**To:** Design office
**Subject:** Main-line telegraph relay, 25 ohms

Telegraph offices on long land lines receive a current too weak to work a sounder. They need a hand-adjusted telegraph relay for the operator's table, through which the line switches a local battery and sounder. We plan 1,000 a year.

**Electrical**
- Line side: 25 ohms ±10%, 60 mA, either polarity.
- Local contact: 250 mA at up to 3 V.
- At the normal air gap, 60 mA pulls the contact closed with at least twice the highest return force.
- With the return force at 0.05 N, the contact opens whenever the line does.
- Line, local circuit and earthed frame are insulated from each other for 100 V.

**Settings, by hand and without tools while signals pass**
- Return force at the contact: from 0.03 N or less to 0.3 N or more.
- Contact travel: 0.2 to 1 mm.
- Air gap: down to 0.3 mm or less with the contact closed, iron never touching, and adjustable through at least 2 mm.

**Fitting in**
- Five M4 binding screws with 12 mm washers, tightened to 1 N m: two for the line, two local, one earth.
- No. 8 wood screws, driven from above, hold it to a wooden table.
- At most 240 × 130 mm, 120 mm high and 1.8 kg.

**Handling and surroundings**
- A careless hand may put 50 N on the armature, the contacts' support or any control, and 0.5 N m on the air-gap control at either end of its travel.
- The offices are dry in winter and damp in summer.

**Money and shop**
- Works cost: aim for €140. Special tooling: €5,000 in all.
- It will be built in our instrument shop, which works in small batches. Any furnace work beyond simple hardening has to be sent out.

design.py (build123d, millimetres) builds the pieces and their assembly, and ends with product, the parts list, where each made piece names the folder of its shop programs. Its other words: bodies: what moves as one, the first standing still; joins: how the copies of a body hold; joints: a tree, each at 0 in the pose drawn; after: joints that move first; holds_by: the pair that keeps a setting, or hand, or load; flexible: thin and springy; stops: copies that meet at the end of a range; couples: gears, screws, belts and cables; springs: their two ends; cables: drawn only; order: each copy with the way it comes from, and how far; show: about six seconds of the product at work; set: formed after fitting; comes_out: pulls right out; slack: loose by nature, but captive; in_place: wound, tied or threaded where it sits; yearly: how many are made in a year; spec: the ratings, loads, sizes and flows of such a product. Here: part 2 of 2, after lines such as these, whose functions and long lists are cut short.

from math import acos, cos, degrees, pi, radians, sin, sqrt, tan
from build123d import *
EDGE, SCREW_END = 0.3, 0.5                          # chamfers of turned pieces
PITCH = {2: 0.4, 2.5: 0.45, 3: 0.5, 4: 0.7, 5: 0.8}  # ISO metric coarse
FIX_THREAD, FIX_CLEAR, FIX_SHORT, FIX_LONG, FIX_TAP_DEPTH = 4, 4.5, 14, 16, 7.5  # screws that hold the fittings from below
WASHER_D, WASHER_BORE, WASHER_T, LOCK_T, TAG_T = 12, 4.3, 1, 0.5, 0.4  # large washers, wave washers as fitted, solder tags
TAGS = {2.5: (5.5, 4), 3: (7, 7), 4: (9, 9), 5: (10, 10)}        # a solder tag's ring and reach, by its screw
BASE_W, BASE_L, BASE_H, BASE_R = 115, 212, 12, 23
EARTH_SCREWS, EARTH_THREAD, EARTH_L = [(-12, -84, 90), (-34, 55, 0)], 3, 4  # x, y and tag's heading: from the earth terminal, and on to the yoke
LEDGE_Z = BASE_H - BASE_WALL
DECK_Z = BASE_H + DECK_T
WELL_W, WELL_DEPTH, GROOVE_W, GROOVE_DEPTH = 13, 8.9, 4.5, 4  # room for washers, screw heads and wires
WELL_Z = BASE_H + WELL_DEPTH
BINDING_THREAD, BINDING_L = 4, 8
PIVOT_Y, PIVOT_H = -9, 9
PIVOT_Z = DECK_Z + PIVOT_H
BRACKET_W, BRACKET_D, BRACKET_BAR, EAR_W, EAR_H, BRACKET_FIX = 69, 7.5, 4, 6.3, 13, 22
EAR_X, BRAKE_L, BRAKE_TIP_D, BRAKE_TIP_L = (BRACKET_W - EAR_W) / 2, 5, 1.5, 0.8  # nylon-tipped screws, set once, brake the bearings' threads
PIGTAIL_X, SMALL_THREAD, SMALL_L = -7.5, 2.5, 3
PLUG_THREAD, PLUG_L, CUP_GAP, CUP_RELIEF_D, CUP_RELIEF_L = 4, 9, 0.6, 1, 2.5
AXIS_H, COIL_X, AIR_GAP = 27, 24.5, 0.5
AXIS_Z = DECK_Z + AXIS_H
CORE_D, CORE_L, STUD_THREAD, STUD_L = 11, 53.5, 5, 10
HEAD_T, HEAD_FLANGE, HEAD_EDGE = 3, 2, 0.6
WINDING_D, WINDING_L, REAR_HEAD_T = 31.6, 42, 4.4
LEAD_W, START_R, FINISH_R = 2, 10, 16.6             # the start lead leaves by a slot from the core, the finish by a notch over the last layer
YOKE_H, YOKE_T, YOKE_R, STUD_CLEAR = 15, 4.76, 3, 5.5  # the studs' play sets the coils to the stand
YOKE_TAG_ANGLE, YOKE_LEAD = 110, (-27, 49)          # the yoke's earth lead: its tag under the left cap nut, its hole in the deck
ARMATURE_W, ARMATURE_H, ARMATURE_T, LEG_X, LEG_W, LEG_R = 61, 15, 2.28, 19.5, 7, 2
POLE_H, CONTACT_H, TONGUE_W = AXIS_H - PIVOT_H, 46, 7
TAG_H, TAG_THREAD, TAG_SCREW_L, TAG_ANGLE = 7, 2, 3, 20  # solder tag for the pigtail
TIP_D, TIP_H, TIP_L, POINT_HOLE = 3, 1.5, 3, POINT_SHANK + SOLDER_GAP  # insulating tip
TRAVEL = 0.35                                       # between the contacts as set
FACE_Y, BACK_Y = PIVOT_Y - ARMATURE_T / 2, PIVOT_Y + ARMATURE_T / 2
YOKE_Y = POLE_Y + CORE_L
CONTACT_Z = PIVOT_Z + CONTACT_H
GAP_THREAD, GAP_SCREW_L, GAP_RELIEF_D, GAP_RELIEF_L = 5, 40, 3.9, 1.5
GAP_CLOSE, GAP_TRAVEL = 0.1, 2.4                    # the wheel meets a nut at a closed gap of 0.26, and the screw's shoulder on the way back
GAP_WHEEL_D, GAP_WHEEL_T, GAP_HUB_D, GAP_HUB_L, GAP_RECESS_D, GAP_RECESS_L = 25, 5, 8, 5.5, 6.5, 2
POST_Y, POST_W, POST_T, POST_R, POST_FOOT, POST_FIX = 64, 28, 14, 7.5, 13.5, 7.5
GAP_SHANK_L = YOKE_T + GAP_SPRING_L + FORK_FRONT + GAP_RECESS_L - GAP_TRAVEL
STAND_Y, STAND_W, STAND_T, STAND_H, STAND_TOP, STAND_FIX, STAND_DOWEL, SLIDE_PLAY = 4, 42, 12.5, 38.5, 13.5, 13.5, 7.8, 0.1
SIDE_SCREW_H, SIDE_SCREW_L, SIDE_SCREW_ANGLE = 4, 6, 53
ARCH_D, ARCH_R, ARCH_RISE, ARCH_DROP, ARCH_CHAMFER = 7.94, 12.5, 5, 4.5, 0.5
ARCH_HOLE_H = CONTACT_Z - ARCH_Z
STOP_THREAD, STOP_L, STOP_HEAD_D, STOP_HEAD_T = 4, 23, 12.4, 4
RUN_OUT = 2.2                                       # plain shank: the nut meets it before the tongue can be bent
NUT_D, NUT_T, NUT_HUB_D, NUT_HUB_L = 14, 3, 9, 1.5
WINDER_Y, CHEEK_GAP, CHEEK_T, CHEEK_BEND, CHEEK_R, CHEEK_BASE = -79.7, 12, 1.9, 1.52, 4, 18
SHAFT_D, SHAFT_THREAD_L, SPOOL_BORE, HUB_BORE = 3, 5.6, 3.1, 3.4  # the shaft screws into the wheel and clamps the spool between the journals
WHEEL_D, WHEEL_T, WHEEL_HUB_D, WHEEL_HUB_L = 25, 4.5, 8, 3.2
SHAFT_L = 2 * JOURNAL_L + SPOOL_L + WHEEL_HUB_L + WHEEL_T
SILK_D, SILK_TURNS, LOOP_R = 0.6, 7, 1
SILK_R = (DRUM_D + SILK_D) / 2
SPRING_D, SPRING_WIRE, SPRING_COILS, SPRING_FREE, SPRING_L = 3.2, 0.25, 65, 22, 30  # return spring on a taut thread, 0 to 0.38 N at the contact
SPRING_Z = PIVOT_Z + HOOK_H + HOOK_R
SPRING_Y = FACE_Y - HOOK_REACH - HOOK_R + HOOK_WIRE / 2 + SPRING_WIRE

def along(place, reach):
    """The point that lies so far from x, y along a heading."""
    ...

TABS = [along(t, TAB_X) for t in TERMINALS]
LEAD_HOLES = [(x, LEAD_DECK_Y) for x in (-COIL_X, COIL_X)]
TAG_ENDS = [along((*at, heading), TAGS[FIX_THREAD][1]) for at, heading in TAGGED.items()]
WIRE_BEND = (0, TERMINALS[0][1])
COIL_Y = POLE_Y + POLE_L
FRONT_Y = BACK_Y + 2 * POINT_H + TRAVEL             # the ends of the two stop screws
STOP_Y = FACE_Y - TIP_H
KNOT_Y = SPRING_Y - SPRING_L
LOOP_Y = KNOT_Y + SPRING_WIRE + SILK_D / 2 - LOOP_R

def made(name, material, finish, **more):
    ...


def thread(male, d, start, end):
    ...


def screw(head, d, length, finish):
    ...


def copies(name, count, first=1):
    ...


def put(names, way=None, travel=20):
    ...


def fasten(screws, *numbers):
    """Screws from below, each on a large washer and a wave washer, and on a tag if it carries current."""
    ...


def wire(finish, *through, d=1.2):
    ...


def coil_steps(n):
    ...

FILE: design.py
def line_lead(side):
    """From a rear terminal's tag, under the deck and up through it, with slack, to a coil's finish."""
    (x, y), (tag_x, tag_y) = LEAD_HOLES[side], TAG_ENDS[3 + side]
    return wire("green cotton", ("frame", [tag_x, tag_y, TAG_Z], BELOW), ("frame", [(x + tag_x) / 2, (y + tag_y) / 2, WIRE_Z], [x - tag_x, y - tag_y, 0]),
                ("frame", [x, y, WELL_Z], ABOVE), ("frame", [x, y, DECK_Z + 2], ABOVE), ("frame", [x, y + 3, FINISH_Z - 4], ABOVE),
                ("magnet", [x, YOKE_Y + 3, FINISH_Z], TO_NEAR), ("magnet", [x, LEAD_Y, FINISH_Z], TO_NEAR), ("magnet", [x, LEAD_Y - 4, AXIS_Z - WINDING_D / 2], TO_NEAR))

def keying(rest, *lengths):
    """The armature follows dots and dashes on the line."""
    return [{"move": {"armature": angle}, "seconds": seconds} for length in lengths
            for angle, seconds in ((STROKE, 0.1), (STROKE, 0.1 * length), (rest, 0.1), (rest, 0.1))]


ABOVE, BELOW, TO_REAR, TO_NEAR, TO_RIGHT, TO_LEFT = [0, 0, 1], [0, 0, -1], [0, 1, 0], [0, -1, 0], [1, 0, 0], [-1, 0, 0]
WIRE_Z, LEAD_Y, START_Z, FINISH_Z = BASE_H + GROOVE_DEPTH / 2, COIL_Y + HEAD_T + WINDING_L, AXIS_Z - START_R, AXIS_Z - FINISH_R
STROKE = degrees(TRAVEL / CONTACT_H)
BACK_OFF = 3 * 360                                  # the back screw, turned out for a wide stroke
WIDE = -degrees(BACK_OFF / 360 * PITCH[STOP_THREAD] / (CONTACT_H + TIP_D / 2 - EDGE))
GAP_RATIO, WIND_RATIO = PITCH[GAP_THREAD] / 360, SILK_R * pi / 180
STOP_TURN = 360 / PITCH[STOP_THREAD]                # degrees to a millimetre
STOPS = [("front", 1, TO_REAR, 0, STAND_Y - ARCH_D / 2 - FRONT_Y), ("back", 2, TO_NEAR, STROKE, STOP_Y - STAND_Y + 2 * ARCH_R - ARCH_D / 2)]
GAP_RANGE = [-GAP_CLOSE, GAP_TRAVEL]
SPRING_RANGE = [SPRING_FREE - SPRING_L, LOOP_Y - WINDER_Y - sqrt((SILK_R + SILK_D + LOOP_R)**2 - SILK_R**2)]  # from a closed spring until the knot meets the spool
TAG_L, TAG_Z = TAGS[SMALL_THREAD][1], WELL_Z - WASHER_T - TAG_T
LEG_TAG_END = [-LEG_X + TAG_L * cos(radians(TAG_ANGLE)), FACE_Y - TAG_T, PIVOT_Z + TAG_H - TAG_L * sin(radians(TAG_ANGLE))]
EARTH_TAG_ENDS = [[*along(place, TAGS[EARTH_THREAD][1]), LEDGE_Z] for place in EARTH_SCREWS]
YOKE_TAG_END = [-COIL_X + TAGS[STUD_THREAD][1] * cos(radians(YOKE_TAG_ANGLE)), YOKE_Y + YOKE_T + TAG_T, AXIS_Z - TAGS[STUD_THREAD][1] * sin(radians(YOKE_TAG_ANGLE))]

product = {
    "name": "Morse telegraph relay, 25 ohms",
    "yearly": 1000,
    "pieces": {
        **made("Sub-base", "cast iron", "black paint"),
        **made("Deck", "maple", "black paint"),
        **made("Terminal", "brass C260", "nickel"),
        **made("Rating plate", "brass C260", "brass"),
        **made("Pivot bracket", "brass C360", "brass", threads=[thread(False, PLUG_THREAD, [x - EAR_W / 2, 0, PIVOT_H], [x + EAR_W / 2, 0, PIVOT_H]) for x in (-EAR_X, EAR_X)]),
        **made("Pivot bearing", "brass C360", "brass", threads=[thread(True, PLUG_THREAD, [0, 0, 0], [0, 0, -PLUG_L])]),
        **made("Spindle", "tool steel O1", "blackened steel"),
        **made("Armature", "steel DC01", "blackened steel"),
        **made("Spring hook", "brass C260", "brass"),

        **made("Arch", "brass C260", "nickel", threads=[thread(False, STOP_THREAD, [x - ARCH_D / 2, 0, ARCH_HOLE_H], [x + ARCH_D / 2, 0, ARCH_HOLE_H]) for x in (0, 2 * ARCH_R)]),
        **made("Arch foot", "brass C360", "nickel"),
        **made("Insulator", "phenolic laminate", "#8a5a4c plastic"),
        **made("Stop screw", "brass C360", "brass", threads=[thread(True, STOP_THREAD, [0, 0, RUN_OUT], [0, 0, STOP_L])]),
        **made("Lock nut", "brass C360", "brass", threads=[thread(False, STOP_THREAD, [0, 0, 0], [0, 0, NUT_HUB_L + NUT_T])]),
        **made("Insulating tip", "phenolic laminate", "#8a5a4c plastic"),
        **made("Magnet stand", "brass C360", "blackened brass"),
        **made("Core", "mild steel S235", "blackened steel", threads=[thread(True, STUD_THREAD, [0, 0, CORE_L + 2], [0, 0, CORE_L + STUD_L])]),
        **made("Front head", "phenolic laminate", "black plastic"),
        **made("Rear head", "phenolic laminate", "black plastic"),
        **made("Coil cover", "phenolic laminate", "black plastic"),
        **made("Yoke", "mild steel S235", "blackened steel"),
        **made("Gap screw", "free-cutting steel 11SMnPb30", "blackened steel", threads=[thread(True, GAP_THREAD, [0, 0, GAP_SHANK_L + GAP_RELIEF_L], [0, 0, GAP_SCREW_L])]),
        **made("Gap spring", "spring steel", "steel"),
        **made("Rear post", "brass C360", "brass"),
        **made("Gap wheel", "brass C360", "brass", threads=[thread(False, GAP_THREAD, [0, 0, 0], [0, 0, GAP_HUB_L + GAP_WHEEL_T - GAP_RECESS_L])]),
        **made("Tension bracket", "brass C260", "nickel"),
        **made("Winding shaft", "brass C360", "nickel", threads=[thread(True, SHAFT_D, [0, 0, SHAFT_THREAD_L - SHAFT_L], [0, 0, -SHAFT_L])]),
        **made("Spool", "brass C360", "brass"),
        **made("Tension wheel", "brass C360", "nickel", threads=[thread(False, SHAFT_D, [0, 0, WHEEL_HUB_L], [0, 0, WHEEL_HUB_L + WHEEL_T])]),
        **made("Return spring", "stainless steel 304", "steel"),

        "Winding": {"bought": "enamelled copper wire 0.45 mm on a 0.5 mm paper wrap, flexible leads bound under its tape, coil of 1615 turns, 12.3 ohm", "material": "copper", "finish": "copper", "grams": 165},
        "Pole film": {"bought": "self-adhesive polyester film disc 11.9 x 0.1", "material": "polyester", "finish": "black plastic"},
        "Contact rivet": {"bought": "silver contact rivet 3 x 1.2, shank 1.5 x 3", "material": "silver", "finish": "silver", "set": True},
        "Contact point": {"bought": "silver contact rivet 3 x 1.2, shank 1.5 x 2", "material": "silver", "finish": "silver"},
        "Thread": {"bought": "silk thread 0.6 mm, wound", "material": "silk", "finish": "green fabric"},
        "Thread loop": {"bought": "silk thread 0.6 mm, tied in a loop", "material": "silk", "finish": "green fabric"},
        **{f"{name} tag": {"bought": f"solder tag M{d}", "material": "brass", "finish": "tin"} for name, d in (("Pigtail", SMALL_THREAD), ("Earth", EARTH_THREAD), ("Wire", FIX_THREAD), ("Yoke", STUD_THREAD))},
        "Binding screw": screw("8.4 mm round", BINDING_THREAD, BINDING_L, "nickel"),
        "Binding washer": {"bought": "large brass washer M4, 12 x 1", "material": "brass", "finish": "nickel"},
        "Deck washer": {"bought": "large steel washer M4, 12 x 1", "material": "steel", "finish": "zinc steel"},
        "Pigtail screw": screw("cheese", SMALL_THREAD, SMALL_L, "nickel"),
        "Side screw": {**screw("cheese", SMALL_THREAD, SIDE_SCREW_L, "brass"), "bought": "slotted cheese head screw M2.5 x 8 with dog point, brass plated", "material": "steel"},
        "Tag screw": screw("cheese", TAG_THREAD, TAG_SCREW_L, "nickel"),
        "Plate pin": {"bought": "round-head brass nail 1.6 x 10", "material": "brass", "finish": "brass"},
        "Short screw": {"bought": "ISO7045 M4x14", "finish": "nickel"},
        "Long screw": {"bought": "ISO7045 M4x16"},
        "Stem screw": {"bought": "ISO7045 M4x30"},
        "Earth screw": {"bought": "ISO7045 M3x4"},
        "Earth washer": {"bought": "DIN137 M3"},
        "Lock washer": {"bought": "DIN137 M4"},
        "Tag washer": {"bought": "DIN137 M2", "finish": "blackened steel"},
        "Deck screw": {"bought": "WOOD 3.5x16"},
        "Bracket screw": {"bought": "WOOD 3x12"},
        "Set screw": {"bought": "ISO4026 M2x2.5"},
        "Brake screw": {"bought": "nylon-tipped socket set screw M2.5 x 5", "material": "steel", "finish": "blackened steel", "threads": [thread(True, SMALL_THREAD, [0, 0, 0], [0, 0, -BRAKE_L])]},
        "Dowel": {"bought": "ISO2338 2x6"},
        "Cap nut": {"bought": "DIN1587 M5"},
        "Stop nut": {"bought": "ISO7040 M5"},
        "Friction washer": {"bought": "light wave spring washer 5.2 x 8 x 0.15, free height 1.2, 15 N", "material": "spring steel", "finish": "blackened steel", "flexible": True},
    },
    "bodies": {
        "frame": ["Sub-base-1", "Deck-1"],
        "armature": ["Armature-1", "Spindle-1", "Contact rivet-1", "Spring hook-1", "Pigtail tag-2", "Tag washer-1", "Tag screw-1"],
        "magnet": ["Yoke-1", "Yoke tag-1", "Gap screw-1", "Stop nut-1", *[f"{name}-{n}" for name in ("Core", "Pole film", "Front head", "Rear head", "Winding", "Coil cover", "Cap nut") for n in (1, 2)]],
        "gap wheel": ["Gap wheel-1"],
        "winder": ["Winding shaft-1", "Spool-1", "Tension wheel-1", "Set screw-1", "Thread-1"],
        "knot": ["Thread loop-1"],
        "front screw": ["Stop screw-1", "Contact point-1"],
        "back screw": ["Stop screw-2", "Insulating tip-1"],
        "front nut": ["Lock nut-1"],
        "back nut": ["Lock nut-2"],
    },
    "joins": [
        ["Armature-1", "Spindle-1", "solder"], ["Spring hook-1", "Armature-1", "solder"], ["Contact point-1", "Stop screw-1", "solder"],  # soft solder
        ["Contact rivet-1", "Armature-1", "stake"], ["Insulating tip-1", "Stop screw-2", "glue"],  # shellac
        ["Gap screw-1", "Yoke-1", "press"],  # on a knurl
        *[[pin, fitting, "press"] for pin, fitting in zip(copies("Dowel", 7), ["Pivot bracket-1"] * 2 + ["Magnet stand-1"] * 2 + ["Rear post-1"] + ["Magnet stand-1"] * 2)],
        ["Thread-1", "Spool-1", "tie"],
        *[[pin, "Deck-1", "press"] for pin in copies("Plate pin", 2)],  # nails driven into pilot holes
        *[[f"{a}-{n}", f"{b}-{n}", how] for n in (1, 2) for a, b, how in (
            ("Pole film", "Core", "glue"), ("Front head", "Core", "glue"), ("Rear head", "Core", "glue"), ("Winding", "Core", "linked"),
            ("Coil cover", "Front head", "glue"), ("Coil cover", "Rear head", "glue"))],  # shellac; the film is self-adhesive
    ],
    "joints": [
        # From the back screw, three turns out, to the contact as set; it swings further if either screw is turned out further
        {"name": "armature", "type": "hinge", "on": "frame", "moves": "armature", "at": [0, PIVOT_Y, PIVOT_Z], "axis": TO_LEFT, "range": [WIDE, STROKE],
         "after": {"back nut": 360, "back screw": BACK_OFF}},
        # The spring keeps the wheel on the front cheek
        {"name": "gap wheel", "type": "hinge", "on": "frame", "moves": "gap wheel", "at": [0, POST_Y, AXIS_Z], "axis": TO_NEAR, "range": [mm / GAP_RATIO for mm in GAP_RANGE],
         "holds_by": ["Gap wheel-1", "Rear post-1"]},
        {"name": "magnet", "type": "slide", "on": "frame", "moves": "magnet", "at": [0, POST_Y, AXIS_Z], "axis": TO_REAR, "range": GAP_RANGE},
        # No stop ends the unwinding: beyond the range the thread hangs slack
        {"name": "winder", "type": "hinge", "on": "frame", "moves": "winder", "at": [0, WINDER_Y, AXIS_Z], "axis": TO_RIGHT,
         "range": [mm / WIND_RATIO for mm in SPRING_RANGE], "holds_by": ["Friction washer-1", "Tension wheel-1"]},
        # The knot has no guide: it hangs in line between spring and thread
        {"name": "knot", "type": "slide", "on": "frame", "moves": "knot", "at": [0, KNOT_Y, SPRING_Z], "axis": TO_NEAR, "range": SPRING_RANGE, "slack": True},
        # Each screw goes in until the contacts close; with the other turned out it goes 3 mm, to its thread's end
        *[joint for end, n, out, swing, spare in STOPS for joint in (
            {"name": f"{end} screw", "type": "screw", "on": "frame", "moves": f"{end} screw", "at": [0, PIVOT_Y, CONTACT_Z], "axis": out,
             "pitch": PITCH[STOP_THREAD], "range": [-TRAVEL * STOP_TURN, (spare + ARCH_D + 4) * STOP_TURN], "comes_out": True,
             "after": {f"{end} nut": 360, "armature": swing}, "holds_by": [f"Lock nut-{n}", "Arch-1"]},
            {"name": f"{end} nut", "type": "screw", "on": f"{end} screw", "moves": f"{end} nut", "at": [0, PIVOT_Y, CONTACT_Z], "axis": out,
             "pitch": PITCH[STOP_THREAD], "range": [0, (STOP_L - RUN_OUT - spare - ARCH_D - NUT_HUB_L - NUT_T) * STOP_TURN], "holds_by": [f"Lock nut-{n}", "Arch-1"]})],
    ],
    "stops": [
        {"joint": "armature", "at": WIDE, "between": ["Armature-1", "Insulating tip-1"]},
        {"joint": "armature", "at": STROKE, "between": ["Contact rivet-1", "Contact point-1"]},
        {"joint": "magnet", "at": -GAP_CLOSE, "between": ["Stop nut-1", "Gap wheel-1"]},
        {"joint": "magnet", "at": GAP_TRAVEL, "between": ["Gap screw-1", "Gap wheel-1"]},
        {"joint": "knot", "at": SPRING_RANGE[1], "between": ["Thread loop-1", "Thread-1"]},
    ],
    "couples": [
        {"follows": "magnet", "drive": "gap wheel", "ratio": GAP_RATIO, "between": ["Gap screw-1", "Gap wheel-1"]},
        {"follows": "knot", "drive": "winder", "ratio": WIND_RATIO, "drum": "Spool-1", "cable": True},
    ],
    "springs": [
        {"copy": "Gap spring-1", "from": ["magnet", [0, YOKE_Y + YOKE_T, AXIS_Z]], "to": ["frame", [0, POST_Y, AXIS_Z]]},
        {"copy": "Return spring-1", "from": ["armature", [0, SPRING_Y, SPRING_Z]], "to": ["knot", [0, KNOT_Y, SPRING_Z]]},
    ],
    "cables": [
        # The thread leaves the spool at its top, however far that turns; its end is drawn fast to the spool
        wire("green fabric", ("knot", [0, LOOP_Y - LOOP_R, SPRING_Z], TO_NEAR), ("frame", [0, WINDER_Y + 2, AXIS_Z + SILK_R], TO_NEAR),
             ("winder", [0, WINDER_Y, AXIS_Z + SILK_R], TO_NEAR), d=SILK_D),
        # Line circuit: terminal 4, left finish, left start, link, right start, right finish, terminal 5.
        # The coils are wound alike, so the link from start to start makes the poles opposite
        line_lead(0), line_lead(1),
        wire("green cotton", ("magnet", [-COIL_X, LEAD_Y, AXIS_Z - CORE_D / 2 - 1.2], TO_REAR), ("magnet", [-COIL_X, YOKE_Y, START_Z], TO_REAR),
             ("magnet", [0, YOKE_Y + 4, START_Z], TO_RIGHT), ("magnet", [COIL_X, YOKE_Y, START_Z], TO_NEAR), ("magnet", [COIL_X, LEAD_Y, AXIS_Z - CORE_D / 2 - 1.2], TO_NEAR)),
        # Local circuit: terminal 1 to the pivot bracket, terminal 2 to the arch; terminal 3 earths the sub-base
        wire("red cotton", ("frame", [*TAG_ENDS[0], TAG_Z], BELOW), ("frame", [TABS[0][0], TABS[0][1] + 4, WIRE_Z], TO_REAR), ("frame", [*TAG_ENDS[5], TAG_Z], ABOVE)),
        wire("red cotton", ("frame", [*TAG_ENDS[1], TAG_Z], BELOW), ("frame", [TABS[1][0] + 4, TABS[1][1] + 4.6, WIRE_Z], [1, 1.15, 0]),
             ("frame", [0, WIRE_BEND[1] + 3, WIRE_Z], TO_REAR), ("frame", [0, TAG_ENDS[6][1] - 5, WIRE_Z], TO_REAR), ("frame", [*TAG_ENDS[6], TAG_Z], ABOVE)),
        wire("black cotton", ("frame", [*TAG_ENDS[2], TAG_Z], BELOW), ("frame", [*TABS[2], WIRE_Z], BELOW), ("frame", EARTH_TAG_ENDS[0], [1, 0, -1])),
        # The yoke's earth lead, with slack for the magnet's travel, down through the deck to the sub-base
        wire("black cotton", ("magnet", YOKE_TAG_END, TO_REAR), ("frame", [YOKE_LEAD[0], YOKE_LEAD[1] + 5, DECK_Z + 9], BELOW),
             ("frame", [*YOKE_LEAD, DECK_Z + 2], BELOW), ("frame", [*YOKE_LEAD, BASE_H], BELOW), ("frame", EARTH_TAG_ENDS[1], [0, 1, -1])),
        # The pigtail takes the local current past the pivots
        wire("copper", ("armature", LEG_TAG_END, TO_RIGHT), ("frame", [PIGTAIL_X - TAG_L, PIVOT_Y, PIVOT_Z + 3.2], TO_REAR),
             ("frame", [PIGTAIL_X - TAG_L, PIVOT_Y + 3.5, PIVOT_Z], BELOW), ("frame", [PIGTAIL_X - TAG_L, PIVOT_Y, DECK_Z + BRACKET_BAR + TAG_T], [0, -2, -1]), d=0.5),
    ],
    "order": [
        put("Deck-1"),
        {"group": "armature", "steps": [put("Armature-1"), put("Contact rivet-1", TO_REAR), put("Spindle-1", BELOW),
                                        *[put(name, TO_NEAR) for name in ("Spring hook-1", "Pigtail tag-2", "Tag washer-1", "Tag screw-1")]]},
        {"group": "pivot", "steps": [put("Pivot bracket-1"), put(copies("Dowel", 2), BELOW), put("Pigtail tag-1", ABOVE), put("Pigtail screw-1", ABOVE),
                                     put("@armature", ABOVE), put("Pivot bearing-1", TO_LEFT), put("Pivot bearing-2", TO_RIGHT), put(copies("Brake screw", 2), BELOW)]},
        put("@pivot", ABOVE), *fasten(copies("Short screw", 2, 6), 6, 7),
        *[{"group": f"coil {n}", "steps": coil_steps(n)} for n in (1, 2)],
        # The cap nuts are drawn tight only when the coils lie in the stand, their poles square to the armature on a feeler
        {"group": "magnet", "steps": [put("Yoke-1"), put("Gap screw-1", TO_NEAR, 45), put("@coil 1", TO_NEAR), put("@coil 2", TO_NEAR), put("Yoke tag-1", TO_REAR), put(copies("Cap nut", 2), TO_REAR)]},
        {"group": "post", "steps": [put("Rear post-1"), put("Dowel-5", BELOW), put("Gap wheel-1", ABOVE, 25)]},
        {"group": "slide", "steps": [put("Magnet stand-1"), put(copies("Dowel", 2, 3), BELOW), put(copies("Dowel", 2, 6), ABOVE),
                                     put("@magnet", TO_REAR, 110), put("Gap spring-1", TO_REAR, 50), put("@post", TO_REAR, 35)]},
        put("@slide", ABOVE, 70), *fasten(copies("Long screw", 4), 8, 9, 10, 11), put("Stop nut-1", TO_REAR),
        put(copies("Terminal", 5), ABOVE), *fasten(copies("Short screw", 5), 1, 2, 3, 4, 5), put(copies("Binding washer", 5), ABOVE), put(copies("Binding screw", 5), ABOVE),
        # The side screw is tightened on the bench; arch and foot go on and come off as one
        {"group": "arch", "steps": [put("Arch foot-1"), put("Arch-1", ABOVE), put("Side screw-1", [*along((0, 0, SIDE_SCREW_ANGLE), 1), 0], 10)]},
        put("Insulator-1", ABOVE, 30), put("@arch", ABOVE, 50), *fasten("Stem screw-1", 12),
        {"group": "front stop", "steps": [put("Stop screw-1"), put("Contact point-1", TO_NEAR, 10), put("Lock nut-1", TO_NEAR, 25)]},
        {"group": "back stop", "steps": [put("Stop screw-2"), put("Insulating tip-1", TO_REAR, 10), put("Lock nut-2", TO_REAR, 25)]},
        put("@front stop", TO_REAR, 25), put("@back stop", TO_NEAR, 25),
        put("Tension bracket-1", ABOVE), put(copies("Bracket screw", 2), ABOVE, 45),
        put("Spool-1", ABOVE), put("Winding shaft-1", TO_LEFT, 30), put("Friction washer-1", TO_RIGHT), put("Tension wheel-1", TO_RIGHT), put("Set screw-1", ABOVE),
        {"put": ["Thread-1"], "in_place": "wound"}, put("Return spring-1", TO_RIGHT), {"put": ["Thread loop-1"], "in_place": "tied"},
        put("Rating plate-1", ABOVE), put(copies("Plate pin", 2), ABOVE),
        # Each wire is hooked through its tag's eye and soldered before the tag goes under its screw
        put("Sub-base-1", BELOW), put(copies("Deck screw", 4), BELOW, 30), *[put(copies(f"Earth {name}", 2), BELOW) for name in ("tag", "washer", "screw")],
    ],
    "show": [
        {"move": {"gap wheel": 900, "winder": 300}, "seconds": 0.9}, {"move": {"gap wheel": 0, "winder": 0}, "seconds": 0.9},
        {"move": {"back nut": 360}, "seconds": 0.3}, {"move": {"back screw": BACK_OFF, "armature": WIDE}, "seconds": 0.5}, *keying(WIDE, 3, 1, 3, 1),
        {"move": {"back screw": 0, "armature": 0}, "seconds": 0.5}, {"move": {"back nut": 0}, "seconds": 0.3}, *keying(0, 1, 3),
    ],
    # The contact's 3 V, and the coils' power at 60 mA; the line's bare terminals may stand 100 V off earth
    "spec": {"size": [BASE_L, BASE_W, None], "volts": 3, "watts": 0.09,
             "work": [{"drive": "gap wheel", "by": "finger", "out": "magnet", "travel": GAP_CLOSE + GAP_TRAVEL}],
             "loads": [{"joint": "gap wheel", "newton_metres": 0.5}, {"on": "Arch-1", "newtons": 50, "way": TO_RIGHT},
                       {"on": "Armature-1", "newtons": 50, "way": TO_REAR, "at": [0, FACE_Y, AXIS_Z]}, {"on": "Tension wheel-1", "newtons": 50, "way": TO_LEFT}]},
}
